We are a toy moulder with our own assembly hall, and our shops ask for a cheap first drone that films.
Please design a quadcopter camera drone with prop guards, for beginners aged 14 and over, flown indoors and outdoors in calm, dry weather.

1. Volume is 100,000 a year. Price decides the sale, so cost comes before looks and top speed.
2. Our moulds open in one straight line, without side slides. Assembly is by hand with small presses and screwdrivers, by staff who change often, so similar pieces must be easy to tell apart.
3. Ready to fly, it must fit a retail tray of 380 x 380 x 150 mm inside.
4. All-up mass, with camera and battery, is at most 180 g.
5. It uses the battery that we already stock and charge: one 3.7 V lithium cell, 850 mAh, 25 x 52 x 9 mm, 20 g, with 12 A protection and a polarised two-pin plug for 10 A. The owner changes it without tools.
6. It hovers in still air for 0.13 hours, just under 8 minutes, on 80 % of a charge.
7. It carries 10 g beyond its camera, and still climbs with that load on a half-full battery.
8. The camera sends live pictures to a phone. The owner sets its view by hand, anywhere from level to 60 degrees down, and it stays there.
9. On flat ground the camera clears the floor by at least 15 mm at every setting.
10. Flown against a flat wall from any side, the guards touch before the blades do. A blocked rotor must stop by itself.
11. Lights can be seen from below.
12. Whatever a crash is likely to break outside the body can be changed at home with one small screwdriver.

The designer's answer:

## What the battery allows

The cell and the hover time fix the power: 0.85 Ah x 3.7 V x 0.8 / 0.13 h = 19.4 W. My mass budget is 140 g, but the pieces add up to an estimated 161 g, so I size the lift for 161 g. Each rotor then carries 0.161 x 9.81 / 4 = 0.39 N in hover, and 7 % more with the 10 g load and its 2 g strap.

## Large, slow rotors through gears

For similar blades at equal thrust, power falls and torque rises with diameter. I choose 145 mm. I estimate 3,950 rpm and 5.4 mN m in hover, or 414 rad/s x 0.0054 = 2.2 W at each rotor and 8.9 W in all.

A small brushed motor, 8.5 x 20 mm, gives 1.1 mN m continuously. Driving directly, it could turn only a 30 mm propeller (145 x 1.1 / 5.4), and four of those would need 8.9 x 145 / 30 = 43 W. Brushless motors could turn the large blades directly, but each needs a three-phase controller, which a cheap product can't carry. So the brushed motor drives through one pair of gears.

The ratio is 7 to 1, with 11 and 77 teeth. At the 2.2 A limit the motor gives 1.27 mN m, so the rotor gets 1.27 x 7 x 0.9 = 8.0 mN m. At 6 to 1 it would get 6.9, which caps lift at 1.27 times the weight. At 7 to 1 the voltage sets the limit: 4,650 rpm needs 2.1 V of back-voltage plus 1.1 V of resistance, which is what a half-full cell leaves. Lift is then (4,650 / 3,950)² = 1.39 times the weight.

## Four arms inside the tray

The rotors stand 110 mm from the centre, 155.6 mm apart, so neighbouring tips pass with 10.6 mm between them. The guard rims bring the craft to about 336 mm square. Each guard covers only the outward 97 degrees; full rings would add weight between rotors that no flat wall can reach.

The body is two shells with hollow arms, meeting at a level seam. They are impact polypropylene, 0.8 mm thick. In ABS, the thinnest wall that fills in our moulds would add an estimated 12 g.

## One bracket for each drive

Motor and rotor shaft must keep their 15.4 mm centres while the motor warms. Seats in the shells would put the two shaft bearings on either side of the seam, in soft plastic. Instead a bracket of glass-filled nylon holds the motor and both bushes, and the shells only clamp it.

The 1.97 mm steel shaft runs in two sintered bushes, 21 mm apart between centres. Lift passes from the propeller through its screw, an acetal sleeve and the shaft to a collar, a steel washer and the lower bush. The gear overhangs that bush by 5.5 mm, so a tooth force of 0.63 N loads it with 0.8 N, or 0.13 N/mm² on its 2 x 3 mm. The gear is acetal and the pinion nylon.

## Blades, guards and legs that bend

Propellers, guards and skids are polypropylene, which bends in a bump where a stiffer plastic cracks. Each guard grips the pod with a collar, one screw and a tongue through a loop, so a push on the rim doesn't hang on the screw alone. At the pod's tip a hook ties the shells together.

The rim stands 18 mm beyond the blades toward a wall. The controller reads each motor's current and stops all rotors when one is blocked for 0.2 s.

## Camera below, battery out of the tail

The camera hangs under the middle of the belly, with its roof 17 mm below. A belly door wide enough for the 25 mm cell would strike it, so the door wraps the tail and the cell slides out backward. A hairpin latch, moulded with the door, opens it by hand.

The lens sits in a head on two trunnions. Rubber rings 1 mm thick, squeezed into 0.8 mm gaps, hold the setting, and the case stops the head at 0 and 60 degrees. The tilt axis is 42.3 mm above the floor. At 60 degrees the lens rim reaches 19 sin 60 + 7.6 cos 60 = 20 mm below it, so 22 mm remain.

## Straight-pull moulds

At 100,000 a year every plastic piece that we make is injection moulded, and each is shaped for a mould in two parts. The battery tray has floor only where it has no roof. The cooling slots of the motor towers run out through their roofs. The camera case and lens head divide at the tilt axis, so each half forms half a pivot. The shaft, 400,000 a year, is headed from wire with its collar and then ground; turning would cut most of the wire away.

Motors, bushes, washers, cell, plugs, switch, LEDs, lens module, rings, grommets, screws, load strap and label are bought. The boards are etched and soldered by a board maker, leads included, and the foam pads die cut.

## Current and leads

Four motors at 2.2 A and 0.6 A for the rest make 9.4 A, within the 10 A battery plug and the cell's 12 A protection. The tail switch is rated for only 0.5 A, so it works a transistor, and with it off the motors are held off.

Motor and light leads run through the hollow arms to plugs on the flight board. A fork on the tray grips the battery lead, so a pull doesn't reach its solder joints. A step-up converter keeps the camera at 5 V while the motors pull the cell down. A three-wire lead with a plug feeds it.

## Building and mending

Lights, switch, door, tray and flight board go into the lower shell, all but the lenses from above. The four finished drives follow, then their towers and the upper shell, with 12 screws from below. The camera slides on from the tail and snaps. Skids, guards and propellers follow, and the battery goes in last.

One pip under a blade and on its arm marks clockwise, two the other sense. This shows a wrong propeller but doesn't prevent it.

The drive sleeve is pressed on for good, so a worn drive is changed whole. That saves a fastener on each rotor and costs the repairer a bracket.

## Check against the brief

1. Cost: not costed. The volume suits moulded pieces, but price decides the sale, so pieces, moulds and assembly time must be costed before release, and the shops asked what price they need.
2. Moulds: met, no slides. Assembly: missed in part; hand presses and screwdrivers do most of it, but the LEDs, the camera module and the two halves of the lens head are glued. Press or snap fits in place of the glue have still to be worked out, and tried for hold. Boards, switch and LEDs are bought with their leads soldered on, at a somewhat higher price, as the hall has only presses and screwdrivers. Telling pieces apart: met for the propellers, by their pips, for the two kinds of motor, by the colours of their leads, and for the 5 and 6 mm screws, by their finish: 1 mm of length is easily missed, so the 6 mm ones are bright zinc-plated and the 5 mm ones black.
3. Tray: met, about 336 x 336 x 134 mm.
4. Mass: met on the estimate of 161 g, though 21 g over my own budget.
5. Battery: met; the stock cell, 25 x 9 mm in section, fits the bay of 26.2 x 10.4 mm and comes out without tools.
6. Hover: to be tested. Motors take 15 W, electronics up to 2.2 W, and leads and cell lose about 2 W: 19 W against 19.4 W. There is almost no margin, and none with the extra load.
7. Load: to be tested. With the load and 2 g for its strap, lift works out at 1.39 x 161 / 173 = 1.3 times the weight. Full throttle takes 5.4 x 1.39 = 7.5 mN m against 6.9 continuous, so it is for short climbs only. There is no hook for the load, and one that is tied or taped on can let go above someone's head. So a buckled strap, 10 mm wide, comes in the box; it goes round the load and the camera's hanger, near the middle, where 14 mm are free between the camera and the rails of the belly. It flies only with a load, and the model shows the craft without either.
8. Camera: range of 60 degrees met; grip of the rings and picture link to be tested.
9. Ground clearance: met, 22 mm at the worst setting.
10. Guards: met for a gentle touch, with 18 mm; missed in a hard bump, where the slender guards flex into the rotor. Stiffer struts have to be worked out, and tried in bump tests until the blades stay clear; the hover has no margin for the added grams, so they must be saved elsewhere. A chair leg can enter between two guards, and a hand can do so there or from above and below; a printed label on the roof, with an adhesive made for polypropylene, and the leaflet tell the owner to fly clear of people and furniture, and to reach for the craft only when the blades stand still. The model that follows has neither the label nor the stiffer struts, nor the fits that are to replace the glue under 2, and it can't be released before the guards are settled. The blocked-rotor stop is to be tested.
11. Lights: met indoors, one under each arm. Whether their 10 mA shows in daylight is to be tested; if not, they need brighter LEDs.
12. Repair: met for propellers, guards, skids and camera. A propeller or guard has one screw, a skid two, and the camera slides off by hand. The light lenses are glued to their LEDs, but lie flush with the arms. The battery door and the motor towers come out only when the body is opened. Both are exposed, so for them this need stays open: crash tests must show whether they break, and one that does has to be redesigned to come off from outside.

design.py (build123d, millimetres) builds the pieces and their assembly, and ends with product, the parts list, where each made piece names the folder of its shop programs. Its other words: bodies: what moves as one, the first standing still; joins: how the copies of a body hold; joints: a tree, each at 0 in the pose drawn; after: joints that move first; holds_by: the pair that keeps a setting, or hand, or load; flexible: thin and springy; stops: copies that meet at the end of a range; couples: gears, screws, belts and cables; cables: drawn only; order: each copy with the way it comes from, and how far; show: about six seconds of the product at work; comes_out: pulls right out; limbs: a latch, tab or flap that bends as part of its piece; yearly: how many are made in a year; spec: the ratings, loads, sizes and flows of such a product; aside: pushed off its place meanwhile; drives: what moves each axis; tools: tool points with their payload; balances: it walks, flies, swims or balances; tolerances: datums, sizes and fits that matter, by piece. Part 1 of 3:

FILE: design.py
import math
from functools import cache

from build123d import *


# Layout. The nose points to -y. Pieces of one arm have their origin under the rotor, with +x outward.
ARM = 110  # centre to rotor
ARM_ANGLES = (225, 315, 45, 135)  # front right, front left, rear left, rear right
BLADE_ANGLES = (129, 43, -45, 45)
SEAM = 99
BELLY = 67.5
WALL = 0.8  # shells and towers, in impact PP: in ABS the thinnest wall that fills would add 12 g to what must fly
TRIM_WALL = 0.9  # guards
COVER_WALL = 1.1  # ABS: camera
CASE_WALL = 1  # its roof, floor and wells
TRAY_WALL = 1
LEAD_IN = 0.3
PLAY = 0.2  # between mouldings
DRAFT = 1.0
POD_R = 17
POD_TOP = 107
POD_BOTTOM = 83.5

# Skin of one quarter, along its arm. The ridge: top and bottom at every 10 from the centre to the rotor
RIDGE_STEP = 10
RIDGE = [(118.6, 60), (118.4, 60.5), (117.8, 62.5), (116.6, 67), (114.8, 72), (112.8, 76.3), (110.8, 79), (108.6, 81.6), (106.4, 85.4), (105.3, 84.3), (POD_TOP, POD_BOTTOM), (POD_TOP, POD_BOTTOM)]
# Ribs from the ridge to the seam: ridge, nose side (along, across), flank (along, across), fullness above, and below on the nose side and the flank
RIBS = [
    (0, 36, 36, 22.6, 22.6, 0.54, 0.59, 0.63),
    (2, 41.3, 29.5, 26.5, 18.9, 0.54, 0.6, 0.63),
    (9, 46, 22.4, 31.5, 16, 0.54, 0.68, 0.51),
    (24, 51, 17, 39, 14.2, 0.54, 0.74, 0.34),
    (42, 58, 14.2, 49, 13, 0.54, 0.7, 0.38),
    (58, 66, 12.4, 61.5, 12, 0.55, 0.64, 0.64),
    (72, 75, 11.3, 74, 11.3, 0.58, 0.72, 0.72),
    (83, 83, 10.8, 83, 10.8, 0.63, 0.78, 0.78),
    (91, 91, 10.8, 91, 10.8, 0.65, 0.83, 0.83),
    (96.5, 96.5, 11.6, 96.5, 11.6, 0.6, 0.87, 0.87),
    (101, 101, 14.8, 101, 14.8, 0.56, 0.91, 0.91),
    (105.5, 105.5, 16.6, 105.5, 16.6, 0.55, 0.93, 0.93),
    (ARM, ARM, 17.2, ARM, 17.2, 0.55, 0.93, 0.93),
]
CROWN, CROWN_R = (46, 30), (175, 95)  # the dome in which the ridges meet: half length and width, and its radii along and across
SKIN_DRAFT = 1.5
RIB_STEPS = 10
# The two creases of the chin: place among the ribs, share of the way from the seam to the ridge, height
CREASE = [(3.05, 0.04, -0.15), (2.65, 0.16, 0.4), (2.35, 0.3, 0.8), (2.3, 0.45, 0.8), (2.35, 0.58, 0.6), (2.45, 0.68, -0.15)]
CREASE_HALF = 0.55  # in ribs

# Hook that ties the two shells together at the tip of each pod, behind the guard's tongue
HOOK_R, HOOK_ANGLE = (15.2, 15.95), 10
HOOK_BARB, BARB_ANGLE = 16.7, 3.8
HOOK_Z = (95.8, 97.25)
HOOK_SLOT, SLOT_X = 2.6, 13.8

# Tapping screws, 1.7
SCREW_D = 1.7
SCREW_HEAD = 3.2
PILOT = 1.35
CLEAR = 1.9
BOSS = 3.6
WELL = 3.6
ARM_SCREWS = [(-24, 5), (-24, -5)]
ROOT_SCREW = (-68, 0)
WELL_FLOOR = 1.1

# Drive: 11 and 77 teeth, 7 to 1
MODULE = 0.35
PINION_TEETH = 11
GEAR_TEETH = 77
SHIFT = 0.35
BACKLASH = 0.05
MOTOR_X = -MODULE * (PINION_TEETH + GEAR_TEETH) / 2
GEAR_Z = 88.6
GEAR_FACE = 1.8
GEAR_HUB = (4.6, 3.7)
PINION_L, PINION_FLOOR = 3.5, 0.8  # the motor's shaft stops on the floor of the bore
PINION_NOSE = 0.7  # tapered ends of the teeth
PINION_BORE = 0.95
SHAFT_D = 2
JOURNAL_D = SHAFT_D - 0.03  # ground; it runs in sintered bushes to ISO 2795, bore 2 H7 as fitted
SHAFT_L = 36.5
SHAFT_CHAMFER = 0.2
SHAFT_TIP = (1.8, 5)  # stepped down, so that its knurl passes the bushes
SHAFT_COLLAR = (3.2, 0.6)  # stops the gear, and takes the lift to the thrust washer
KNURL_GRIP = 0.035  # a bore is this much under the blank of its knurl
KNURL_L = 3.2
BUSH_D, BUSH_L = 4, 3
WASHER_T = 0.3
END_PLAY = 0.25  # set by a feeler under the sleeve, while that is pressed on
WASHER_Z = GEAR_Z + GEAR_HUB[1] + SHAFT_COLLAR[1]
BUSH_Z = WASHER_Z + WASHER_T + END_PLAY
MOTOR_D, MOTOR_L, MOTOR_SHAFT, MOTOR_E = 8.5, 20, 1, 5
MOTOR_Z = GEAR_Z + MOTOR_E
SEAT_PRESS = 0.07
BUSH_PRESS = 0.04
PINION_BAND, BUSH_BAND, SEAT_BAND = 0.03, 0.035, 0.045  # each way, on the pinion's bore and the seats of bushes and motor

# Drive carrier, of glass-filled nylon, which keeps its grip on a warm motor
CARRIER_WALL = 1
PLATE_Z = 94.6
PLATE_TOP = PLATE_Z + CARRIER_WALL
RING_R = (14.3, 15.4)
TUBE_D = 5.8
CUP_D, CUP_OUTSIDE = 9.3, 11.3
CUP_TOP = 101.6
TENON = (2.4, 0.9)

# Motor tower
TOWER_TOP = 118.5
TOWER_FOOT = 103
TOWER_R = (5.6, 6.3)
TOWER_TAPER = 3.5
TOWER_SLOTS = (-8, -14.3)
SLOT_W, SLOT_Z = 2.1, 110.3
TAB_X = MOTOR_X / 2
TUBE_TOP = TOWER_TOP - WALL

# Propeller. Blade sections: radius, leading edge (across, drop), trailing edge (across, drop), thickness, camber
HUB_D = 7.2
HUB_Z = (119, 134.4)
PROP_R = 72.5
BLADE = [
    (1.5, 2.2, 0.8, -2.6, 2.0, 1.3, 0.1),
    (8, 3.6, 0.4, -4.6, 3.6, 1.2, 0.4),
    (16, 3.9, 0.2, -8.4, 5.8, 1.05, 0.7),
    (23, 3.9, 0.1, -14, 8.7, 0.9, 1.2),
    (30, 3.9, 0.1, -18.5, 11.3, 0.9, 1.7),
    (38, 3.9, 0.1, -16, 8.9, 0.9, 1.5),
    (48, 3.8, 0.1, -13.6, 6.8, 0.9, 1.2),
    (57, 3.7, 0.1, -11.3, 5.0, 0.9, 0.9),
    (65, 3.6, 0.1, -9.2, 3.4, 0.9, 0.7),
    (70.5, 3.4, 0.1, -7.6, 2.3, 0.9, 0.5),
    (PROP_R - 0.2, 1, 0.4, -5.2, 1.6, 0.9, 0.2),
]
BLADE_LAND = 0.75
ROOT_BLEND = (9.5, 4)  # the underside flows into the hub: radius where it starts, and depth at the first section
PIP_D, PIP_H, PIP_PITCH = 1.3, 0.4, 2.4  # one pip on a clockwise propeller and its arm, two on the others
PIP_R = 13
SLEEVE_D, SLEEVE_FLATS = 4.6, 3.4
SLEEVE_SHOULDER, SLEEVE_TOP = 127.5, 131.4
SLEEVE_ROOM = 0.5  # over the shaft's end, so that the sleeve stops on the feeler
SLEEVE_FLOOR = GEAR_Z + SHAFT_L + SLEEVE_ROOM
GATE_FLAT = 0.4  # sinks the sleeve's gate where it turns in the tower's roof
SLEEVE_WEB = 1  # between the shaft's bore and the screw's
HUB_FLOOR = SLEEVE_TOP + 1.1

# Guard
RIM_R, RIM_TOP = (92.2, 90.2), (131, 127.8)  # at its middle and at its ends
RIM_ANGLE = 48.3
RIM_W, RIM_H = 2.1, 4.2
STRUT_W, STRUT_H = 2.6, 3
STRUT_STEP = 10
STRUT_LINE = [104, 104, 104, 104.5, 106.1, 108.4, 111.6, 115.6, 120.4, 126.6, 134]  # height of their middle at every step of radius
SIDE_STRUT = (45, 5.2)  # angle, offset
COLLAR_ANGLE = 79
COLLAR_R = 7
NOTCH_ANGLE, NOTCH = 72, (1.8, 1.6)  # in the edge of the collar, near each end
GUARD_SCREW = (11.5, 0)
GUARD_SEAT = 104.8
GUARD_TOP = 107.2
TONGUE_X = (17.4, 19.4)
TONGUE_END = 87.3
LOOP_Z = (89.7, 95.1)
MARK_X, MARK_D = -33.5, 7.5  # raised ring on each arm

# Skid. Leg sections: height, outer face, width, inner edge, outer edge
LEG = [(68.8, 46.5, 6.2, 35.8, 44.2), (57, 48.6, 5.7, 39, 45.5), (45, 50.4, 5.3, 41.2, 46.9), (33, 51.7, 5.1, 43, 48), (22, 52.3, 5, 43.7, 48.4), (11, 52.4, 5, 43.8, 48.4)]
SKID_WALL = 0.85
RUNNER_Z = 2.2
FEET = (33, 40)
RUNNER_RIBS = (-33, -16.5, 0, 16.5, 33)
LEG_RIBS = (26, 54)
SOCKET = (34.4, 46.8, 35.7, 44.3)
SOCKET_Z = LEG[0][0]
SHOULDER_Z, SHOULDER = 78.6, 1.3  # where the socket meets the arm; its facet looks down
PEG_PLAY = 0.15
PEG_BACK = LEG[0][1] - LEG[0][2]
SKID_Y = (SOCKET[2] + SOCKET[3]) / 2
SKID_SCREW_X = 37.1
EAR_Z, EAR_HALF = (70.3, 71.4), 2.3
PEG_TOP = 76

# Light under each arm
LIGHT_X = -37
LIGHT = (10, 5.8)
LIGHT_SEAT = 88
LED_D, LED_Z = 3, LIGHT_SEAT + WALL

# Battery bay, door and switch
CELL = (25, 52, 9)
CELL_Y = -14.5
TRAY_Z = 73.75
TRAY_HALF = 13.1
TRAY_ROOF = TRAY_Z + CELL[2] + 1.4  # squeezes the cell's pad by 30 %
TRAY_TOP = TRAY_ROOF + TRAY_WALL
TRAY_FLOOR = TRAY_Z - TRAY_WALL
END_PAD = (20, 7, 4)
BAY_FRONT = CELL_Y - 3  # squeezes the end pad by 25 %, and takes a cell 1 longer
TRAY_FRONT = -22
FLOORS = [(-16.5, 10), (25.5, 32.5)]  # floor and roof take turns, so that the tray needs no slide
TRAY_SCREWS = [(x, y) for y in (-8, 27) for x in (17, -17)]
DOOR_STOP = (11, 39.5, 44.3)  # the two noses of the tray on which the door shuts: inner edge, start, face
CELL_PAD_Y = 16
PULL_TAB = (10, 0.15)
FORK_Y, FORK_Z = 24.6, (87.6, 91)  # grips the battery lead, so that no pull reaches its solder joints
SUPPLY_WIRE = 1.2
FORK_SLOT = SUPPLY_WIRE - 0.2  # squeezes the insulation
PLUG = (6, 3.8)
PLUG_AT = (-7.5, 31, TRAY_Z + CELL[2] + PLUG[1] / 2)  # the pair is mated outside, and laid across the cell
PIN_D = 2
HINGE = (35.2, TRAY_Z - (PIN_D + PLAY) / 2)
DOOR_HALF = 12.9
PIN_END = DOOR_HALF + 2.2
DOOR_WALL = 1.1
DOOR_ARM = 3.4
DOOR_Y, DOOR_TOP = 36.5, 89.8
SILL_Y = (29, 35.6)  # the open door rests on its edge
DOOR_OPENS = 100
DOOR_RIB_X = DOOR_HALF - DOOR_ARM
LINTEL = DOOR_TOP + 0.4
LATCH_HALF, LATCH_T = 6, 1.2  # a hairpin spring, whose upper leg is pressed down to open
LATCH_BEND, LATCH_R = (39, 87.55), 2.35
LATCH_END = 53
CATCH_FACE, CATCH_HALF, CATCH_DEPTH = 48.15, 3, 1.2
LATCH_RAMP = 25
LATCH_OPENS = 10
SWITCH = (21, 43.5, SEAM - 1.85)
SWITCH_BODY = (8.5, 3.5, 3.7)
SWITCH_TRAVEL = 2
LEAD_HOLE = (17, 19)

# Flight board, on four grommets
BOARD = (40, 46, 0.8)
BOARD_HOLES = [(x, y) for x in (-11, 11) for y in (-19.2, 19.2)]
BOARD_Z = 91.1
BOARD_CORNER = 2
GROMMET_D, GROMMET_NECK, GROMMET_LIP = 5, 3.8, 1
GROMMET_SQUEEZE = 0.2  # of each lip, when the screw seats on the spigot
SPIGOT_D = 2.8
SPIGOT_Z = (BOARD_Z - GROMMET_LIP + GROMMET_SQUEEZE, BOARD_Z + BOARD[2] + GROMMET_LIP - GROMMET_SQUEEZE)
MOTOR_PLUG, MOTOR_PITCH = (17, 11.2), 2.5
LIGHT_PLUG = (17.2, 3.5)
SWITCH_PLUG = (0, 13.5)
CAMERA_PLUG = (0, 19)
SUPPLY_PADS = [(-5.8, 19.5), (5.8, 19.5)]
AERIAL_PAD = (4, -19.8)
BAROMETER = (-4.5, 7.2)

# Camera. Its pieces have their origin on the tilt axis
TILT_AT = (0, -28, 42.3)
TILT_RANGE = 60
CASE_HALF, CASE_H, CASE_END = 20, 8.1, 73
BARREL_R = 11
WINDOW_HALF, WINDOW_LIP = 9, -9.3
HEAD_HALF, HEAD_R, HEAD_CORNER = 8.2, 8.5, 3
HEAD_STEP, HEAD_FACE, BEZEL_FACE = 9.3, 13.3, 19
BEZEL_D, LENS_D = 15.6, 7
TRUNNION_D, TRUNNION_END = 4, 11
VENT_D, VENT_PITCH, VENT_Y = 1.6, (4, 8), 18
HANGER, HANGER_Y = (13.5, 9), 2
HANGER_SCREW_X, HANGER_FLOOR = 3.2, 1.6
FOOT_HALF, FOOT_Y, FOOT_Z = 9.1, (-5, 12), (66, BELLY - 0.1)
TAB_HALF, TAB_T = 6, 1.3  # the hanger's spring tab
CATCH_Y, BARB_HALF = 24, 3
PADDLE_Y, PADDLE_Z = (26.5, 35), 60.5  # stepped down from the belly, so that a fingertip gets over it
CASE_SCREWS = [(12.5, 13.5), (-12.5, 67)]
CASE_LUGS = [(0, 0), (0, 61)]
VIDEO_BOARD = (30, 37, 0.8)
VIDEO_Y, VIDEO_Z = 36.5, -2.3
VIDEO_HOLES = [(-12, -15), (12, -15)]
VIDEO_PADS = (12, 14.5)
CAMERA_SOCKET = (12, 60, 6.4, 3.6)
CAMERA_ROOF = TILT_AT[2] + CASE_H
CAMERA_SOCKET_L = 6
SOCKET_FOOT = CASE_H + 2 - CAMERA_SOCKET_L
SOCKET_FLANGE = (0.8, 1.2)  # trapped between the two halves of the case
HOLDER = 8.5  # square back of the camera module
MODULE_BACK = 11.5

# Foam pads and the battery plug
BAROMETER_CHIP = (2.5, 2, 0.95)
BAROMETER_FOAM = (5, 5, 3)
CELL_PAD = (14, 8, 2)
PAD_CORNER = 1
PLUG_L, PLUG_GRIP = 9, 6
VIDEO_INLET = (-8, 15.5)
RADIO_MODULE = (0, 4.5)
FLEX_SOCKET = (0, -13.1)


def slope(angle):
    return math.tan(math.radians(angle))


def outline(half_x, half_y, r):
    face = Face(Wire.make_polygon([(half_x, half_y), (-half_x, half_y), (-half_x, -half_y), (half_x, -half_y)]))
    return face.fillet_2d(r, face.vertices()) if r else face


class Post(BasePartObject):
    """A boss, pin or cored hole of diameter d at z0; it widens by the draft toward z1."""

    def __init__(self, d, z0, z1, draft=0, mode=Mode.ADD):
        plane, grown = Plane((0, 0, z0), (1, 0, 0), (0, 0, z1 - z0)), abs(z1 - z0) * slope(draft)
        solid = Solid.make_cone(d / 2, d / 2 + grown, abs(z1 - z0), plane) if draft else Solid.make_cylinder(d / 2, abs(z1 - z0), plane)
        super().__init__(solid, mode=mode)


class Pad(BasePartObject):
    """A rib, pad or pocket with that outline at z0 and corners of radius r; it widens by the draft toward z1."""

    def __init__(self, x0, x1, y0, y1, z0, z1, draft=0, r=0, mode=Mode.ADD):
        base, tip, grown = (z1, z0, abs(z1 - z0) * slope(draft)) if draft > 0 else (z0, z1, 0)
        face, way = outline(abs(x1 - x0) / 2 + grown, abs(y1 - y0) / 2 + grown, r and r + grown), (0, 0, abs(z1 - z0))
        solid = Solid.extrude_taper(face, way, abs(draft)) if draft else Solid.extrude(face, way)
        super().__init__(solid.transform_shape(Plane(((x0 + x1) / 2, (y0 + y1) / 2, base), (1, 0, 0), (0, 0, tip - base)).reverse_transform), mode=mode)


class Teardrop(BasePartObject):
    """The tapered form of the motor tower, grown by more, from z0 up to z1."""

    def __init__(self, more, z0, z1, mode=Mode.ADD):
        lean, wires = (TOWER_R[1] - TOWER_R[0]) / -MOTOR_X, []
        for z in (z0, z1):
            a, b = (r + more + (TOWER_TOP - z) * slope(TOWER_TAPER) for r in TOWER_R)
            p, q = ([(x + r * lean, hand * r * math.sqrt(1 - lean ** 2), z) for hand in (1, -1)] for x, r in ((0, a), (MOTOR_X, b)))
            wires.append(Wire([Edge.make_three_point_arc(p[1], (a, 0, z), p[0]), Edge.make_line(p[0], q[0]), Edge.make_three_point_arc(q[0], (MOTOR_X - b, 0, z), q[1]), Edge.make_line(q[1], p[1])]))
        super().__init__(Solid.make_loft(wires, ruled=True), mode=mode)


class SideProfile(BasePartObject):
    """A polygon of (y, z) corners, extruded from x0 to x1."""

    def __init__(self, corners, x0, x1, mode=Mode.ADD):
        super().__init__(Solid.extrude(Face(Wire.make_polygon([(x0, y, z) for y, z in corners])), (x1 - x0, 0, 0)), mode=mode)


class Sector(BasePartObject):
    """A polygon of (r, z) corners, turned about z through that angle to each side of +x."""

    def __init__(self, corners, angle, mode=Mode.ADD):
        super().__init__(Solid.revolve(Face(Wire.make_polygon([(r, 0, z) for r, z in corners])).rotate(Axis.Z, -angle), 2 * angle, Axis.Z), mode=mode)


FORWARD = Location((0, 0, 0), (90, 0, 0))  # turns z toward the nose


def along_x(y, z):
    """Turns a Post, so that its z0 and z1 are measured along x."""
    return Location((0, y, z), (0, 90, 0))


def half_shell(form):
    """A thin moulding: the body less its room, in which the ribs and bosses stand, less what the core and the cavity pierce."""
    with BuildPart() as shell:
        add(form["body"])
        add(form["room"] - form["ribs"], mode=Mode.SUBTRACT)
        if "proud" in form:
            add(form["proud"])
        add(form["core steel"], mode=Mode.SUBTRACT)
        if "cavity steel" in form:
            add(form["cavity steel"], mode=Mode.SUBTRACT)
    return shell.part


def fair(rows, u):
    """The row at any place u, on the cubic spline that the rows control; the first and the last row only set its end slopes."""
    k = min(max(int(u), 0), len(rows) - 4)
    t = u - k
    weights = ((1 - t) ** 3, 3 * t ** 3 - 6 * t * t + 4, -3 * t ** 3 + 3 * t * t + 3 * t + 1, t ** 3)
    return [sum(w * v for w, v in zip(weights, column)) / 6 for column in zip(*rows[k:k + 4])]


def ridge_z(along, side):
    return fair([RIDGE[1], *RIDGE, RIDGE[-2]], along / RIDGE_STEP)[side < 0]


def skin_at(u, t, hand, side):
    """A point of the skin: u counts the ribs, t runs from the seam to the ridge; hand is 1 on the nose side, -1 on the flank; side is 1 above the seam, -1 below."""
    first, last = RIBS[1], RIBS[-2]
    before = (-first[0], first[2], first[1], first[4], first[3], *first[5:])
    after = (2 * ARM - last[0], 2 * ARM - last[1], last[2], 2 * ARM - last[3], *last[4:])
    rib = fair([before, *RIBS, after], u)
    full = rib[5] if side > 0 else rib[6 if hand > 0 else 7]
    ridge = Vector(rib[0], 0, SEAM)
    out = Vector(rib[2 - hand], hand * rib[3 - hand], SEAM) - ridge
    high = ridge_z(rib[0], side) - SEAM
    shoulder = high + (ridge_z(rib[0] + 0.5, side) - ridge_z(rib[0] - 0.5, side)) * out.X * full
    poles = ((1, 0), (1 - slope(SKIN_DRAFT) * abs(shoulder) * full / abs(out.Y), full * shoulder), (full, shoulder), (0, high))
    weights = ((1 - t) ** 3, 3 * t * (1 - t) ** 2, 3 * t * t * (1 - t), t ** 3)
    across, up = (sum(w * pole[k] for w, pole in zip(weights, poles)) for k in (0, 1))
    at = ridge + out * across
    if side > 0:
        forward, sideways = (at.X + at.Y) / math.sqrt(2), (at.X - at.Y) / math.sqrt(2)
        crown = ridge_z(0, 1) - SEAM - forward ** 2 / (2 * CROWN_R[0]) - sideways ** 2 / (2 * CROWN_R[1])
        up += (crown - up) * max(1 - (forward / CROWN[0]) ** 2 - (sideways / CROWN[1]) ** 2, 0) ** 2
    return at + Vector(0, 0, up)


def under_skin(u, t, hand, side, depth):
    """The point that lies depth under the skin."""
    along = skin_at(u + 0.01, t, hand, side) - skin_at(u - 0.01, t, hand, side)
    normal = along.cross(skin_at(u, t + 0.001, hand, side) - skin_at(u, t - 0.001, hand, side)) * (-hand * side)
    if u == 0:
        mirror_normal = Vector(1, -hand, 0).normalized()
        normal -= mirror_normal * normal.dot(mirror_normal)
    normal = Vector(normal.X * (u < len(RIBS) - 1) * (u > 0 or t < 1), normal.Y * (t < 1), normal.Z * (t > 0))
    return skin_at(u, t, hand, side) - normal.normalized() * depth


def rib_edge(u, hand, side, depth):
    at = lambda t: under_skin(u, t, hand, side, depth)
    if not depth:
        at = lambda t: skin_at(u, t, hand, side)
    steps = [k / RIB_STEPS for k in range(RIB_STEPS + 1)]
    ways = [skin_at(u, t + 0.0001, hand, side) - skin_at(u, t - 0.0001, hand, side) for t in (0, 1)]
    ways = [way.normalized() * (at(t + 0.002) - at(t + 0.001)).length * 1000 for way, t in zip(ways, (0, 0.997))]
    return Edge.make_spline([at(t) for t in steps], ways, parameters=steps, scale=False)


ARMS = [Rot(0, 0, angle) * Pos(ARM, 0, 0) for angle in ARM_ANGLES]
QUARTERS = [(1, 1), (-1, 1), (-1, -1), (1, -1)]


@cache
def hull(side, depth=0):
    """The solid between the seam and the skin on that side, or the room that lies depth under the skin."""
    places = [k / 2 for k in range(2 * len(RIBS) - 1)]
    arm = Shell.make_loft([Wire([rib_edge(u, 1, side, depth), rib_edge(u, -1, side, depth)]) for u in places])
    pod = Face.revolve(rib_edge(places[-1], -1, side, depth), 180, Axis((ARM, 0, 0), (0, 0, 1)))
    faces = [face.rotate(Axis.Z, 45) for face in (*arm.faces(), pod)]
    faces += [face.mirror(Plane.YZ) for face in faces]
    faces += [face.mirror(Plane.XZ) for face in faces]
    skin = Shell(faces)
    rim = [edge for edge in skin.edges() if abs(edge.center().Z - SEAM) < 0.01]
    solid = Solid(Shell([*skin.faces(), Face(Wire(rim))]))
    if side < 0:
        solid = solid.split(Plane.XY.offset(BELLY + depth), Keep.TOP)
    return solid


def pod_dome(depth):
    """The top of a pod, depth under the skin."""
    crown = rib_edge(len(RIBS) - 1, 1, 1, depth).translate((-ARM, 0, 0)).rotate(Axis.Z, 90)
    section = Face(Wire([crown, Edge.make_line(crown @ 1, (0, 0, SEAM)), Edge.make_line((0, 0, SEAM), crown @ 0)]))
    return Solid.revolve(section, 360, Axis.Z)


def pod_cap(depth, angle, inner):
    """All that lies over that dome, from the radius inner outward and within angle of the pod's tip."""
    ring = Face(Wire.make_polygon([(inner, 0, SEAM), (POD_R + 2, 0, SEAM), (POD_R + 2, 0, POD_TOP + 2), (inner, 0, POD_TOP + 2)]))
    return Solid.revolve(ring.rotate(Axis.Z, -angle), 2 * angle, Axis.Z) - pod_dome(depth)


def rim_places():
    """Places on the seam for the wall ribs, with +x pointing inward."""
    places = []
    for u, hand in ((3.7, 1), (5.6, 1), (7.6, 1), (1.6, -1), (5.6, -1), (7.6, -1)):
        at = skin_at(u, 0, hand, -1).rotate(Axis.Z, 45)
        way = under_skin(u, 0, hand, -1, 1).rotate(Axis.Z, 45) - at
        places += [Location((sx * at.X, sy * at.Y, 0), math.degrees(math.atan2(sy * way.Y, sx * way.X))) for sx, sy in QUARTERS]
    return places


def pip_places(count):
    return [(k - (count - 1) / 2) * PIP_PITCH for k in range(count)]


@cache
def upper_form():
    with BuildPart() as mark:
        with Locations(ARMS[2] * Pos(MARK_X, 0, 0)):
            Post(MARK_D, POD_TOP - 3, POD_TOP + 3)
            Post(MARK_D - 2 * WALL, POD_TOP - 3, POD_TOP + 3, mode=Mode.SUBTRACT)
        add(hull(1).translate((0, 0, 0.5)), mode=Mode.INTERSECT)
    with BuildPart() as body:
        add(hull(1))
        with Locations(*ARMS):
            add(pod_cap(TRIM_WALL + 0.05, COLLAR_ANGLE + 0.8, TOWER_R[0]), mode=Mode.SUBTRACT)  # seat of the guard's collar
            with Locations(GUARD_SCREW):
                Post(BOSS, GUARD_SEAT, SEAM + 2, DRAFT)
        with PolarLocations(0, 4):
            add(mark.part)
        for k, place in enumerate(ARMS):
            for shift in pip_places(1 + k % 2):
                with Locations(place * Pos(MARK_X + shift, 0, ridge_z(ARM + MARK_X + shift, 1))):
                    Post(PIP_D, PIP_H, -WALL / 2)
    with BuildPart() as arm:
        add(pod_cap(TRIM_WALL + WALL + 0.05, COLLAR_ANGLE + 4.5, TOWER_R[0] - 1))
        with Locations(*ARM_SCREWS):
            Post(BOSS, PLATE_TOP, POD_TOP, 0.6)
        with Locations(GUARD_SCREW):
            Post(BOSS - 0.2, PLATE_TOP, POD_TOP, 0.6)
        with Locations(ROOT_SCREW):
            Post(BOSS, SEAM, TOWER_TOP, 0.6)
        for hand in (1, -1):
            Pad(TAB_X - WALL / 2, TAB_X + WALL / 2, hand * 7.4, hand * 14, TOWER_FOOT + WALL, POD_TOP, 0.6)  # holds the tower down
    with BuildPart() as ribs:
        with Locations(*ARMS):
            add(arm.part)
        with Locations((SWITCH[0], SWITCH[1], 0)):
            Pad(-WALL / 2, WALL / 2, 0, 7, SEAM, TOWER_TOP, 0.6)  # holds the switch down
    (inner, outer), (foot, catch) = HOOK_R, HOOK_Z
    with BuildPart() as proud:  # the bosses reach down to the carriers, and the hooks into the lower shell
        with Locations(*ARMS):
            Sector([(inner, SEAM), (inner, foot), (outer, foot), (outer, SEAM)], HOOK_ANGLE)
            Sector([(outer, foot), (HOOK_BARB, catch - LEAD_IN), (HOOK_BARB, catch), (outer, catch)], BARB_ANGLE)
            with Locations(*ARM_SCREWS):
                Post(BOSS, PLATE_TOP, SEAM, 0.6)
            with Locations(GUARD_SCREW):
                Post(BOSS - 0.2, PLATE_TOP, SEAM, 0.6)
    with BuildPart() as core:
        with Locations(*ARMS):
            Teardrop(PLAY, TOWER_FOOT - 0.5, POD_TOP + 0.5)
            with Locations(*ARM_SCREWS):
                Post(PILOT + 0.05, PLATE_TOP, TOWER_FOOT + 0.5, -0.6)
            with Locations(GUARD_SCREW):
                Post(PILOT + 0.05, PLATE_TOP, GUARD_SEAT, -0.6)
            with Locations(ROOT_SCREW):
                Post(PILOT + 0.05, SEAM, SEAM + 13, -0.55)
    with BuildPart() as cavity:  # forms the catch of each hook
        with Locations(*ARMS):
            Sector([(outer, catch), (HOOK_BARB + 0.5, catch), (HOOK_BARB + 1, SEAM + 2), (outer, SEAM + 2)], BARB_ANGLE + 1)
    return {"body": body.part, "room": hull(1, WALL), "ribs": ribs.part, "proud": proud.part, "core steel": core.part, "cavity steel": cavity.part}


def make_upper_shell():
    return half_shell(upper_form())


def skid_sockets():
    x0, x1, y0, y1 = SOCKET
    back = PEG_BACK - PEG_PLAY
    with BuildPart() as socket:
        Pad(x0, x1, y0, y1, SOCKET_Z, SEAM - 9, 3.5, r=1.8)
        Pad(SKID_SCREW_X, x1 + SHOULDER, y0 + 1, y1 + SHOULDER, SHOULDER_Z, SEAM - 9, 3.5, r=2.6)
        Pad(x0 + WALL, x1 - WALL, y0 + WALL, y1 - WALL, SOCKET_Z, SEAM - 9, -0.6, r=0.9, mode=Mode.SUBTRACT)
        Pad(x0 + WALL, x1 - WALL, y0 + WALL, y1 - WALL, SOCKET_Z + LEAD_IN, SOCKET_Z, 45, r=0.9, mode=Mode.SUBTRACT)
        Pad(back - 1.2, back, y0 + 0.4, y1 - 0.4, EAR_Z[1], SEAM - 9, 0.55)  # the peg bears on this wall when the leg is splayed
        for edge, way in ((y0, 1), (y1, -1)):  # and on these ribs when it is pushed in
            Pad(back - 1.2, back, edge + way * 0.4, SKID_Y - way * (EAR_HALF + PLAY), SOCKET_Z + 0.5, EAR_Z[1])
        with Locations((SKID_SCREW_X, SKID_Y)):
            Post(BOSS + 0.5, EAR_Z[1], SEAM - 9, 0.6)
            Post(PILOT, EAR_Z[1], EAR_Z[1] + 5.6, mode=Mode.SUBTRACT)
        mirror(about=Plane.YZ)
        mirror(about=Plane.XZ)
    return socket.part


def chin_crease():
    """A low ridge that runs from the seam to a front corner of the belly, and fades into the skin at both ends."""
    sections = []
    for u, t, high in CREASE:
        corners = [under_skin(u + side * CREASE_HALF, t, 1, -1, depth) for side, depth in ((0, -high), (-1, WALL / 2), (0, 3), (1, WALL / 2))]
        across = Plane(corners[0], z_dir=skin_at(u, t + 0.01, 1, -1) - skin_at(u, t - 0.01, 1, -1))
        sections.append(Wire.make_polygon([corner.project_to_plane(across) for corner in corners]))
    return Solid.make_loft(sections).rotate(Axis.Z, ARM_ANGLES[0])


def light_outline(more, z0, z1, draft=0, mode=Mode.ADD):
    half_l, half_w = (size / 2 + more for size in LIGHT)
    Pad(LIGHT_X - half_l, LIGHT_X + half_l, -half_w, half_w, z0, z1, draft, r=half_w - 0.4, mode=mode)


@cache
def lower_form():
    sx, sy, sz = SWITCH
    with BuildPart() as body:
        add(hull(-1))
        add([chin_crease(), chin_crease().mirror(Plane.YZ)])
        add(skid_sockets())
        with Locations(*ARMS):
            Pad(POD_R - 1.5, TONGUE_X[1] + 1.2, -2.5, 2.5, LOOP_Z[0], SEAM, DRAFT)  # loop for the guard's tongue
        Pad(-DOOR_HALF - 1.2, DOOR_HALF + 1.2, SILL_Y[0] - 1, SILL_Y[1], BELLY + 3.5, BELLY, -DRAFT)  # sill of the door
        for hand in (1, -1):  # rails for the camera
            Pad(hand * (FOOT_HALF - 1.9), hand * (FOOT_HALF + 1.2), FOOT_Y[0] - 1, FOOT_Y[1], FOOT_Z[0] - 1.1, BELLY + 0.4)
        Pad(-FOOT_HALF, FOOT_HALF, FOOT_Y[0] - 1, FOOT_Y[0], FOOT_Z[0] - 1.1, BELLY + 0.4)  # stops the foot, and keeps out a camera that is turned round
    with BuildPart() as arm:
        with Locations(*ARM_SCREWS):
            Post(WELL + 2 * WALL, PLATE_Z, POD_BOTTOM, 0.6)
        with Locations(ROOT_SCREW):
            Post(WELL + 2 * WALL, SEAM, BELLY, 0.6)
        x, y = ARM_SCREWS[0]
        Pad(x - WALL / 2, x + WALL / 2, -y, y, PLATE_Z, POD_BOTTOM, 0.6)
        Pad(x - TENON[1] / 2, x + TENON[1] / 2, -TENON[0] / 2, TENON[0] / 2, PLATE_Z, PLATE_TOP + 0.3)  # locates the carrier
        with PolarLocations(0, 4, -90, 180, endpoint=True):
            Pad(RING_R[0] + 0.2, POD_R, -WALL / 2, WALL / 2, PLATE_Z, POD_BOTTOM, 0.6)  # ledges under the carrier's ring
        light_outline(WALL, LED_Z, SEAM - 21, 0.6)
        with Locations((LIGHT_X - 14, 0)):  # fork that keeps the leads in the middle of the arm
            Pad(-WALL / 2, WALL / 2, -3.2, 3.2, PLATE_Z + 1, BELLY + 9, 0.6)
            Pad(-2, 2, -2.1, 2.1, PLATE_Z - 4.5, SEAM, 2, mode=Mode.SUBTRACT)
    with BuildPart() as ribs:
        with Locations(*ARMS):
            add(arm.part)
        with Locations(*rim_places()):
            Pad(0.4, 2.4, -WALL / 2, WALL / 2, SEAM, SEAM - 19, 0.6)
        with Locations(*TRAY_SCREWS):
            Post(BOSS, TRAY_Z, BELLY, 0.6)
        for hand in (1, -1):
            y, z, r = *HINGE, (PIN_D + PLAY) / 2
            SideProfile([(y - 2.2, BELLY), (y - 2.2, z - r), (y + r, z - r), (y + r, TRAY_Z), (y + 4, TRAY_Z), (y + 4, BELLY)], hand * DOOR_HALF, hand * (DOOR_HALF + 2.4))  # seat of the door's pin
            Pad(sx + hand * 3.7, sx + hand * 5.2, sy - 1, sy + 7, SEAM, BELLY + 9, 0.6)  # cradle of the switch
    with BuildPart() as proud:  # lugs that locate the upper shell
        with Locations(*rim_places()):
            Pad(WALL + 0.35, 2.4, -WALL / 2, WALL / 2, SEAM, SEAM + 1.2, -4)
    with BuildPart() as core:
        with Locations(*ARMS):
            Pad(TONGUE_X[0] - PLAY, TONGUE_X[1] + 2, -3.2, 3.2, LOOP_Z[1], SEAM, DRAFT)
            Pad(TONGUE_X[0] - 0.1, TONGUE_X[1] + 0.1, -STRUT_W / 2 - 0.1, STRUT_W / 2 + 0.1, LOOP_Z[0], LOOP_Z[1], 0.6)
            with Locations((LIGHT_X, 0)):
                Post(LED_D + PLAY, LIGHT_SEAT, LED_Z)
        Pad(-DOOR_HALF - PLAY, DOOR_HALF + PLAY, SILL_Y[0], SILL_Y[1] + 0.5, BELLY + WALL, TRAY_Z, 0.6)
        with Locations(*TRAY_SCREWS):
            Post(PILOT, TRAY_Z, BELLY + WALL)
        for hand in (1, -1):
            Pad(hand * (FOOT_HALF - 2.1), hand * (FOOT_HALF + 0.15), FOOT_Y[0], FOOT_Y[1] + 0.2, FOOT_Z[0] - 0.1, BELLY + 1.2)
        Pad(-BARB_HALF - PLAY, BARB_HALF + PLAY, CATCH_Y - 3, CATCH_Y + 0.1, BELLY, BELLY + 1.2)
        with Locations(LEAD_HOLE):
            Pad(-2, 2, -3.1, 3.1, BELLY, BELLY + 1.2, r=0.8)
        with Locations((sx, sy, 0)):
            length, depth, height = SWITCH_BODY
            Pad(-(length + PLAY) / 2, (length + PLAY) / 2, -PLAY / 2, depth + PLAY / 2, SEAM - height, SEAM, 0.6)
            Pad(-1.1 - SWITCH_TRAVEL / 2 - 0.4, 1.1 + SWITCH_TRAVEL / 2 + 0.4, depth - 1, depth + 3, sz - 1.2, SEAM)
    with BuildPart() as cavity:
        with Locations(*ARMS):
            for place, top, bottom in ((ARM_SCREWS, PLATE_Z, POD_BOTTOM), ([ROOT_SCREW], SEAM, BELLY)):
                with Locations(*place):
                    Post(WELL, top - WELL_FLOOR, bottom, 0.6)
                    Post(CLEAR, top - WELL_FLOOR, top)
            light_outline(0, LIGHT_SEAT, SEAM - 20, 0.6)
            Pad(SLOT_X, TONGUE_X[0], -HOOK_SLOT / 2, HOOK_SLOT / 2, HOOK_Z[1] + 0.05, POD_BOTTOM, 0.6)  # slot behind the tongue, in whose top the hook catches
        Pad(-DOOR_HALF - PLAY, DOOR_HALF + PLAY, SILL_Y[1], HINGE[0] + 20, LINTEL, BELLY, 0.6)
    return {"body": body.part, "room": hull(-1, WALL), "ribs": ribs.part, "proud": proud.part, "core steel": core.part, "cavity steel": cavity.part}


def make_lower_shell():
    return half_shell(lower_form())


def latch_loop(r, end, lean, half=LATCH_HALF):
    """The outside or the slot of the hairpin: a half round of radius r, whose sides open toward the tail by lean."""
    y, z = LATCH_BEND
    wide = r + (end - y) * slope(lean)
    with BuildPart() as loop:
        with BuildSketch(Plane.YZ):
            with BuildLine():
                ThreePointArc((y, z + r), (y - r, z), (y, z - r))
                Polyline((y, z - r), (end, z - wide), (end, z + wide), (y, z + r))
            make_face()
        extrude(amount=half + 1, both=True)
        with Locations(FORWARD):
            Pad(-half, half, z - 5, z + 5, -end, r + 1 - y, -0.6, mode=Mode.INTERSECT)
    return loop.part


def make_battery_door():
    y, z = HINGE
    top, face = LATCH_BEND[1] + LATCH_R, CATCH_FACE
    tip, slot_r = LINTEL + CATCH_DEPTH, LATCH_R - LATCH_T - 0.1
    with BuildPart() as ribs:
        with Locations(FORWARD):
            for hand in (1, -1):
                Pad(hand * (DOOR_RIB_X - DOOR_WALL / 2), hand * (DOOR_RIB_X + DOOR_WALL / 2), BELLY, TRAY_Z + CELL[2] / 2, -CELL_Y - CELL[1] - 0.05, -y - 20, 0.6)  # bears on the end of the cell
                Pad(hand * DOOR_STOP[0], hand * (DOOR_HALF + 1), TRAY_ROOF - PLAY, TRAY_TOP + PLAY, -DOOR_STOP[2], -y - 20, 0.6)  # shuts on the tray's nose
    with BuildPart() as latch:
        add(latch_loop(LATCH_R - 0.1, face, 0.6))
        with Locations(FORWARD):
            Pad(-LATCH_HALF, LATCH_HALF, top - LATCH_T, top, -face, -LATCH_END, -0.6)  # finger tab
        SideProfile([(face, top - 0.5), (face, tip), (face - 0.5, tip), (face - 0.5 - (tip - top + 0.5) / slope(LATCH_RAMP), top - 0.5)], -CATCH_HALF, CATCH_HALF)  # catch, behind the lintel
    with BuildPart() as door:
        Pad(-DOOR_HALF, DOOR_HALF, DOOR_Y, y + 20, BELLY, DOOR_TOP)
        Pad(-LATCH_HALF - 0.6, LATCH_HALF + 0.6, DOOR_Y, y + 20, LATCH_BEND[1] - LATCH_R + LATCH_T, DOOR_TOP, mode=Mode.SUBTRACT)
        add(hull(-1), mode=Mode.INTERSECT)
        add(hull(-1, DOOR_WALL) - ribs.part, mode=Mode.SUBTRACT)
        add(latch.part & (hull(-1, DOOR_WALL / 2) + Solid.make_box(2 * DOOR_HALF, 30, 10, Plane((-DOOR_HALF, y, LATCH_BEND[1])))))
        add(latch_loop(slot_r, LATCH_END + 1, 0.6, LATCH_HALF + 0.6), mode=Mode.SUBTRACT)
        for hand in (1, -1):
            SideProfile([(y, z - PIN_D / 2 - 0.05), (DOOR_Y + 0.5, z - PIN_D / 2 - 0.1), (DOOR_Y + 3.2, z + 1.8), (y, z + PIN_D / 2 + 0.05)], hand * DOOR_RIB_X, hand * DOOR_HALF)
            with Locations(along_x(y, z)):
                Post(PIN_D, hand * DOOR_RIB_X, hand * PIN_END)
    return door.part


def tray_side(inset=0):
    """The outline of a side wall. Its tail traps the door's pin, then rises under the skin to the door's stop."""
    step = HINGE[0] - (PIN_D + PLAY) / 2
    return [(TRAY_FRONT, TRAY_Z + inset), (step + 3.2 - inset, TRAY_Z + inset), (DOOR_STOP[2] - inset, TRAY_ROOF + inset), (DOOR_STOP[2], TRAY_TOP), (TRAY_FRONT, TRAY_TOP)]


def make_battery_tray():
    top, outer, (nose_x, nose_y, end) = TRAY_TOP, TRAY_HALF + TRAY_WALL, DOOR_STOP
    y, r = HINGE[0], (PIN_D + PLAY) / 2
    with BuildPart() as tray:
        SideProfile(tray_side(), -outer - 1, outer + 1)
        Pad(-outer, outer, TRAY_FRONT + 0.15, end + 1, top, TRAY_Z, 0.6, mode=Mode.INTERSECT)
        with Locations(*TRAY_SCREWS):
            Pad(-3.2, 3.2, -2.4, 2.4, TRAY_Z, TRAY_Z + TRAY_WALL, r=1.2)
            Post(CLEAR, TRAY_Z, TRAY_Z + TRAY_WALL, mode=Mode.SUBTRACT)
        (a, b), (c, e) = FLOORS
        for y0, y1 in ((TRAY_FRONT - 1, BAY_FRONT - TRAY_WALL), (BAY_FRONT, a), (b, c), (e, end + 1)):  # the end wall stands behind the first
            Pad(-TRAY_HALF, TRAY_HALF, y0, y1, TRAY_ROOF, TRAY_Z, 0.55, mode=Mode.SUBTRACT)
        SideProfile([(a + 1, top), (a + 4, TRAY_Z + 3), (b - 4, TRAY_Z + 3), (b - 1, top)], -outer - 1, outer + 1, mode=Mode.SUBTRACT)  # the sides are low where they only guide
        for y0, y1 in FLOORS:
            Pad(-outer, outer, y0 + 0.1, y1 - 0.1, TRAY_FLOOR, TRAY_Z)
            Pad(-TRAY_HALF, TRAY_HALF, y0, y1, TRAY_Z, top, 0.55, mode=Mode.SUBTRACT)
            SideProfile([(y1 - 1.5, TRAY_Z), (y1, TRAY_Z), (y1, TRAY_Z - 0.5)], 0.2 - TRAY_HALF, TRAY_HALF - 0.2, mode=Mode.SUBTRACT)  # lead-in for the cell
        Pad(-6, 6, a + 4, b - 4, TRAY_FLOOR, TRAY_Z, r=3, mode=Mode.SUBTRACT)  # vent under the cell
        Pad(-TRAY_HALF, TRAY_HALF, e, nose_y, TRAY_ROOF, top, mode=Mode.SUBTRACT)
        Pad(-nose_x, nose_x, nose_y, end + 1, TRAY_ROOF, top, mode=Mode.SUBTRACT)
        Pad(-PULL_TAB[0] / 2 - 0.5, PULL_TAB[0] / 2 + 0.5, *FLOORS[1], TRAY_Z - PULL_TAB[1], TRAY_Z, mode=Mode.SUBTRACT)  # way for the pull tab
        for hand in (1, -1):
            Pad(hand * (TRAY_HALF + 0.15), hand * (outer + 0.1), y - r - 1.2, y - r, TRAY_Z, HINGE[1] - r + 0.1)  # tooth before the door's pin
        with Locations(*BOARD_HOLES):
            Post(GROMMET_D - 0.8, SPIGOT_Z[0], top, 0.6)
            Post(SPIGOT_D, SPIGOT_Z[1] - LEAD_IN, SPIGOT_Z[0], 0.6)
            Post(SPIGOT_D, SPIGOT_Z[1] - LEAD_IN, SPIGOT_Z[1], -30)
            Post(PILOT + 0.05, SPIGOT_Z[1], SPIGOT_Z[1] - 6, -0.6, mode=Mode.SUBTRACT)
        with Locations((0, FORK_Y)):
            Pad(-2.4, 2.4, -TRAY_WALL / 2, TRAY_WALL / 2, FORK_Z[1], top, 0.6)
            Pad(-FORK_SLOT / 2, FORK_SLOT / 2, -1, 1, *FORK_Z, 0.6, mode=Mode.SUBTRACT)
            Pad(-FORK_SLOT / 2, FORK_SLOT / 2, -1, 1, FORK_Z[1] - LEAD_IN, FORK_Z[1], 45, mode=Mode.SUBTRACT)
    return tray.part


def make_light_lens():
    skin, room = (ARMS[2].inverse() * hull(-1, depth) for depth in (0, 1.1))
    with BuildPart() as hollow:
        light_outline(-PLAY / 2 - 1.1, LIGHT_SEAT, SEAM - 20, -0.6)
        add(room, mode=Mode.INTERSECT)
        with Locations((LIGHT_X, 0)):
            Post(5.3, LIGHT_SEAT, SEAM - 20, 0.6, mode=Mode.SUBTRACT)
    with BuildPart() as lens:
        light_outline(-PLAY / 2, LIGHT_SEAT, SEAM - 20, -0.6)
        add(skin, mode=Mode.INTERSECT)
        add(hollow.part, mode=Mode.SUBTRACT)
        with Locations((LIGHT_X, 0)):
            Post(LED_D + 0.1, LIGHT_SEAT, LED_Z - 4.4, mode=Mode.SUBTRACT)  # takes a T-1 LED, whose flange holds the lens in the shell
    return lens.part


def gear_outline(teeth, shift, z):
    """Involute teeth of 20 degrees, the first of them on +x."""
    pitch = MODULE * teeth / 2
    base, tip, root = pitch * math.cos(math.radians(20)), pitch + MODULE * (1 + shift), pitch - MODULE * (1.25 - shift)
    involute = lambda r: math.tan(a := math.acos(min(base / r, 1))) - a
    half = lambda r: (MODULE * (math.pi / 2 + 2 * shift * slope(20)) - BACKLASH) / (2 * pitch) + involute(pitch) - involute(r)
    start, edges = max(base, root), []
    for k in range(teeth):
        at = lambda r, hand, n=k: (r * math.cos(a := 2 * math.pi * n / teeth + hand * half(r)), r * math.sin(a), z)
        for hand in (-1, 1):
            edges.append(Edge.make_three_point_arc(at(start, hand), at((start + tip) / 2, hand), at(tip, hand)))
            if root < base:
                edges.append(Edge.make_line(at(root, hand), at(start, hand)))
        edges += [Edge.make_line(at(tip, -1), at(tip, 1)), Edge.make_line(at(root, 1), at(root, -1, k + 1))]
    return Face(Wire.combine(edges)[0])


def make_main_gear():
    with BuildPart() as gear:
        extrude(gear_outline(GEAR_TEETH, -SHIFT, 0), GEAR_FACE, dir=(0, 0, 1))
        Post(23.8, GEAR_FACE, 1, -2, mode=Mode.SUBTRACT)
        Post(GEAR_HUB[0], GEAR_HUB[1], 0, DRAFT)
        with PolarLocations(7.9, 6):
            Post(6.8, 0, 1, mode=Mode.SUBTRACT)
        Post(SHAFT_D - KNURL_GRIP, 0, GEAR_HUB[1], mode=Mode.SUBTRACT)
        Post(SHAFT_D - KNURL_GRIP, GEAR_HUB[1] - LEAD_IN, GEAR_HUB[1], 30, mode=Mode.SUBTRACT)
    return gear.part

def make_pinion():
    root = MODULE * (PINION_TEETH - 2.5 + 2 * SHIFT)
    with BuildPart() as pinion:
        extrude(gear_outline(PINION_TEETH, SHIFT, 0), PINION_L, dir=(0, 0, 1))
        Post(root + 0.1, 0, PINION_L, math.degrees(math.atan(2.1 * MODULE / PINION_NOSE)), mode=Mode.INTERSECT)
        Post(PINION_BORE, PINION_FLOOR, PINION_L, mode=Mode.SUBTRACT)
        Post(PINION_BORE, PINION_L - LEAD_IN, PINION_L, 30, mode=Mode.SUBTRACT)
    return pinion.part


def shaft_profile(stock=0):
    """Half of the shaft's section, with that much grinding stock on its journal."""
    r, journal, tip, step, c = SHAFT_D / 2, JOURNAL_D / 2 + stock, SHAFT_TIP[0] / 2, SHAFT_L - SHAFT_TIP[1], SHAFT_CHAMFER
    collar, low, high = SHAFT_COLLAR[0] / 2, GEAR_HUB[1], GEAR_HUB[1] + SHAFT_COLLAR[1]
    return [(0, 0), (r - c, 0), (r, c), (r, low), (collar, low), (collar, high), (journal, high), (journal, step - c), (tip, step), (tip, SHAFT_L - c), (tip - c, SHAFT_L), (0, SHAFT_L)]


def make_rotor_shaft(stock=0):  # knurled at both ends
    with BuildPart() as shaft:
        with BuildSketch(Plane.XZ):
            Polygon(*shaft_profile(stock), align=None)
        revolve(axis=Axis.Z)
    return shaft.part


def make_drive_sleeve():
    with BuildPart() as sleeve:
        Post(SLEEVE_D, TUBE_TOP, SLEEVE_TOP, -0.5)
        for hand in (1, -1):
            Pad(-3, 3, hand * SLEEVE_FLATS / 2, hand * 3, SLEEVE_SHOULDER, SLEEVE_TOP, 0.6, mode=Mode.SUBTRACT)
        Pad(SLEEVE_D / 2 - GATE_FLAT, 3, -2, 2, TUBE_TOP, SLEEVE_TOP, 0.6, mode=Mode.SUBTRACT)
        Post(SHAFT_D, TUBE_TOP, SLEEVE_FLOOR - SHAFT_TIP[1], mode=Mode.SUBTRACT)
        Post(SHAFT_TIP[0] - KNURL_GRIP, TUBE_TOP, SLEEVE_FLOOR, mode=Mode.SUBTRACT)
        Post(PILOT, SLEEVE_FLOOR + SLEEVE_WEB, SLEEVE_TOP, mode=Mode.SUBTRACT)
        with Locations((0, 0, TUBE_TOP)):
            Post(SHAFT_D + 0.5, 0, 0.3, -45, mode=Mode.SUBTRACT)
    return sleeve.part


def make_drive_carrier():
    tube_foot, cup_foot = BUSH_Z + 0.2, MOTOR_Z - 1
    ear_x, ear_y = ARM_SCREWS[0]
    with BuildPart() as carrier:
        with BuildSketch(Plane.XY.offset(PLATE_Z)):
            Circle(RING_R[1])
            Circle(RING_R[0], mode=Mode.SUBTRACT)
            with PolarLocations(RING_R[0] / 2 + 0.3, 4):
                Rectangle(RING_R[0], 1.6)
            with Locations(*[(ear_x, hand * ear_y) for hand in (1, -1)], GUARD_SCREW):
                Circle(2.4)
            Polygon((ear_x - 1.6, -ear_y), (MOTOR_X + 1, -ear_y), (MOTOR_X + 1, ear_y), (ear_x - 1.6, ear_y), align=None)
            with Locations(*ARM_SCREWS):
                Circle(CLEAR / 2, mode=Mode.SUBTRACT)
            with Locations((ear_x, 0)):
                Rectangle(TENON[1] + PLAY, TENON[0] + PLAY, mode=Mode.SUBTRACT)
        extrude(amount=PLATE_TOP - PLATE_Z)
        Post(TUBE_D, TUBE_TOP, PLATE_Z, 0.6)
        Post(TUBE_D + 0.4, tube_foot, PLATE_Z)
        Pad(MOTOR_X + CUP_D / 2 + 0.5, -1, -CARRIER_WALL / 2, CARRIER_WALL / 2, CUP_TOP - 1.5, PLATE_TOP, 0.6)  # web
        with BuildSketch(Plane.XY.offset(PLATE_TOP)):  # gussets
            Rectangle(CARRIER_WALL + 0.1, 2 * RING_R[0])
        with BuildSketch(Plane.XY.offset(CUP_TOP - 1.5)):
            Rectangle(CARRIER_WALL - 0.05, 5)
        loft()
        with Locations((MOTOR_X, 0)):
            Post(CUP_OUTSIDE, CUP_TOP, PLATE_Z, 0.6)
            Post(CUP_OUTSIDE, cup_foot, PLATE_Z)
            Post(CUP_D, MOTOR_Z, CUP_TOP, 0.6, mode=Mode.SUBTRACT)
            Post(6.2, cup_foot, MOTOR_Z, mode=Mode.SUBTRACT)
            with PolarLocations(0, 4, 45):  # straight crush ribs that grip the can and leave cooling gaps
                Pad(MOTOR_D / 2 - 0.2, CUP_D / 2 + 0.3, -0.4, 0.4, CUP_TOP - 0.8, MOTOR_Z, DRAFT)
            Post(MOTOR_D - SEAT_PRESS, MOTOR_Z, CUP_TOP, mode=Mode.SUBTRACT)
            Post(MOTOR_D - SEAT_PRESS, CUP_TOP - 1.8, CUP_TOP - 0.8, 22, mode=Mode.SUBTRACT)  # lead-in of the ribs
        Post(BUSH_D - 0.4, TUBE_TOP, tube_foot, -0.55, mode=Mode.SUBTRACT)
        for mouth, inward, floor in ((tube_foot, 1, BUSH_Z + BUSH_L), (TUBE_TOP, -1, TUBE_TOP - BUSH_L)):
            Post(BUSH_D - BUSH_PRESS, mouth, floor, mode=Mode.SUBTRACT)
            Post(BUSH_D - BUSH_PRESS, mouth + inward * LEAD_IN, mouth, 35, mode=Mode.SUBTRACT)
    return carrier.part


def tower_slots():
    with BuildPart() as slots:
        places = [Location((x, hand * 6.5, 0), (90, 0, 0)) for x in TOWER_SLOTS for hand in (1, -1)]
        for place in (*places, Location((MOTOR_X - 6.5, 0, 0), (90, 90, 0))):
            with BuildSketch(Plane(place)):
                with BuildLine():
                    r, z, wide = SLOT_W / 2, SLOT_Z + SLOT_W / 2, SLOT_W / 2 + 0.15
                    Polyline((r, z), (wide, TOWER_TOP + 1), (-wide, TOWER_TOP + 1), (-r, z))
                    ThreePointArc((-r, z), (0, SLOT_Z), (r, z))
                make_face()
            extrude(amount=1.9, both=True)
    return slots.part


def make_motor_tower():
    with BuildPart() as tower:
        Teardrop(0, TOWER_FOOT, TOWER_TOP)
        fillet(tower.faces().sort_by(Axis.Z)[-1].edges(), 0.5)
        Pad(TAB_X - 1.5, TAB_X + 1.5, -8.6, 8.6, TOWER_FOOT, TOWER_FOOT + WALL)  # tabs under the upper shell
        Teardrop(-WALL, TOWER_FOOT, TUBE_TOP, mode=Mode.SUBTRACT)
        with PolarLocations(0, 3, -105, 210, endpoint=True):  # ribs that centre it on the carrier's tube
            Pad((TUBE_D + PLAY) / 2 + 0.05, TOWER_R[0] - 0.3, -WALL / 2, WALL / 2, TUBE_TOP - 2, TUBE_TOP)
        with Locations((MOTOR_X - 1.6, 0)):  # pin that keeps the motor in its cup
            Post(1.8, MOTOR_Z + MOTOR_L - PLAY, TUBE_TOP, 2)
        add(tower_slots(), mode=Mode.SUBTRACT)
        Post(SLEEVE_D + 0.6, TUBE_TOP, TOWER_TOP, mode=Mode.SUBTRACT)
    return tower.part


def blade_lines():
    """For each section of a blade on +x that turns anticlockwise: leading edge, middle and trailing edge of the upper face, and the thickness."""
    rows = [[2 * a - b for a, b in zip(BLADE[0], BLADE[1])], *BLADE, [2 * a - b for a, b in zip(BLADE[-1], BLADE[-2])]]
    lines = []
    for k in range(2 * len(BLADE) - 1):
        r, lead_y, lead_drop, trail_y, trail_drop, thick, camber = fair(rows, k / 2)
        lead, trail = Vector(r, lead_y, HUB_Z[1] - lead_drop), Vector(r, trail_y, HUB_Z[1] - trail_drop)
        up = Vector(1, 0, 0).cross(lead - trail).normalized()
        lines.append((lead, (lead + trail) / 2 + up * camber, trail, thick / up.Z))
    return lines


def blade():
    sections = []
    for lead, middle, trail, thick in blade_lines():
        blend = ROOT_BLEND[1] * (max(ROOT_BLEND[0] - lead.X, 0) / (ROOT_BLEND[0] - BLADE[0][0])) ** 2.5
        land = Vector(0, 0, BLADE_LAND + blend)
        back = Edge.make_three_point_arc(lead, middle, trail)
        face = Edge.make_three_point_arc(trail - land, middle - Vector(0, 0, thick + blend), lead - land)
        sections.append(Wire([back, Edge.make_line(trail, trail - land), face, Edge.make_line(lead - land, lead)]))
    return Solid.make_loft(sections)


def propeller_form(pips):
    """An anticlockwise propeller with that many pips under each blade."""
    middles = [middle - Vector(0, 0, thick) for _, middle, _, thick in blade_lines()]
    with BuildPart() as propeller:
        Post(HUB_D, HUB_Z[1], HUB_Z[0], -0.5)
        with PolarLocations(0, 2):
            add(blade())
            for shift in pip_places(pips):
                a, b = next(pair for pair in zip(middles, middles[1:]) if pair[1].X > PIP_R + shift)
                with Locations(a + (b - a) * ((PIP_R + shift - a.X) / (b.X - a.X))):
                    Post(PIP_D, -PIP_H - 0.1, 0.5)
        Post(SLEEVE_D + 0.15, HUB_Z[0], SLEEVE_TOP, -0.5, mode=Mode.SUBTRACT)
        Post(SLEEVE_D + 0.14, HUB_Z[0] + LEAD_IN, HUB_Z[0], 45, mode=Mode.SUBTRACT)
        for hand in (1, -1):  # the flats carry the torque, the screw only the lift
            Pad(-1.8, 1.8, hand * (SLEEVE_FLATS + PLAY) / 2, hand * 2.6, SLEEVE_SHOULDER + 0.2, SLEEVE_TOP, 0.6)
        Post(CLEAR, SLEEVE_TOP, HUB_FLOOR, mode=Mode.SUBTRACT)
        Post(WELL, HUB_FLOOR, HUB_Z[1], DRAFT, mode=Mode.SUBTRACT)
    return propeller.part


def make_propeller_ccw():
    return propeller_form(2)


def make_propeller_cw():
    with BuildPart() as propeller:
        add(propeller_form(1))
        mirror(about=Plane.XZ, mode=Mode.REPLACE)
    return propeller.part


def strut_z(r):
    """Height of the struts' middle line at the radius r."""
    return fair([[z] for z in STRUT_LINE], r / STRUT_STEP - 1)[0]


def bar(rows):
    """A bar that follows the rows of x, y, middle height, width and depth; its sides stand upright, with draft."""
    rows = [[2 * a - b for a, b in zip(rows[0], rows[1])], *rows, [2 * a - b for a, b in zip(rows[-1], rows[-2])]]
    sections = []
    for k in range(2 * len(rows) - 5):
        x, y, z, wide, deep = fair(rows, k / 2)
        way = Vector(fair(rows, k / 2 + 0.01)[:3]) - Vector(fair(rows, k / 2 - 0.01)[:3])
        across = Vector(-way.Y, way.X, 0)
        half, high = wide / 2, deep / 2 * way.length / across.length
        corners = [(half, -high), (half - 0.07, high - 0.45), (half - 0.5, high), (0.5 - half, high), (0.07 - half, high - 0.45), (-half, -high)]
        sections.append(Wire.make_polygon([Vector(x, y, z + up) + across.normalized() * out for out, up in corners]))
    return Solid.make_loft(sections)


def strut_rows(angle, offset, stations):
    return [(*tuple(Vector(x, offset).rotate(Axis.Z, angle))[:2], strut_z(math.hypot(x, offset)), STRUT_W, STRUT_H) for x in stations]


def rim_row(angle):
    share = (angle / RIM_ANGLE) ** 2
    r, top = (middle + (end - middle) * share for middle, end in (RIM_R, RIM_TOP))
    return (*tuple(Vector(r - RIM_W / 2, 0).rotate(Axis.Z, angle))[:2], top - RIM_H / 2, RIM_W, RIM_H)


def collar_notches():
    with BuildPart() as notches:
        with Locations(Rot(0, 0, NOTCH_ANGLE), Rot(0, 0, -NOTCH_ANGLE)):
            Pad(POD_R - 2, POD_R + 1, -NOTCH[0] / 2, NOTCH[0] / 2, SEAM + NOTCH[1], SEAM, DRAFT)
    return notches.part
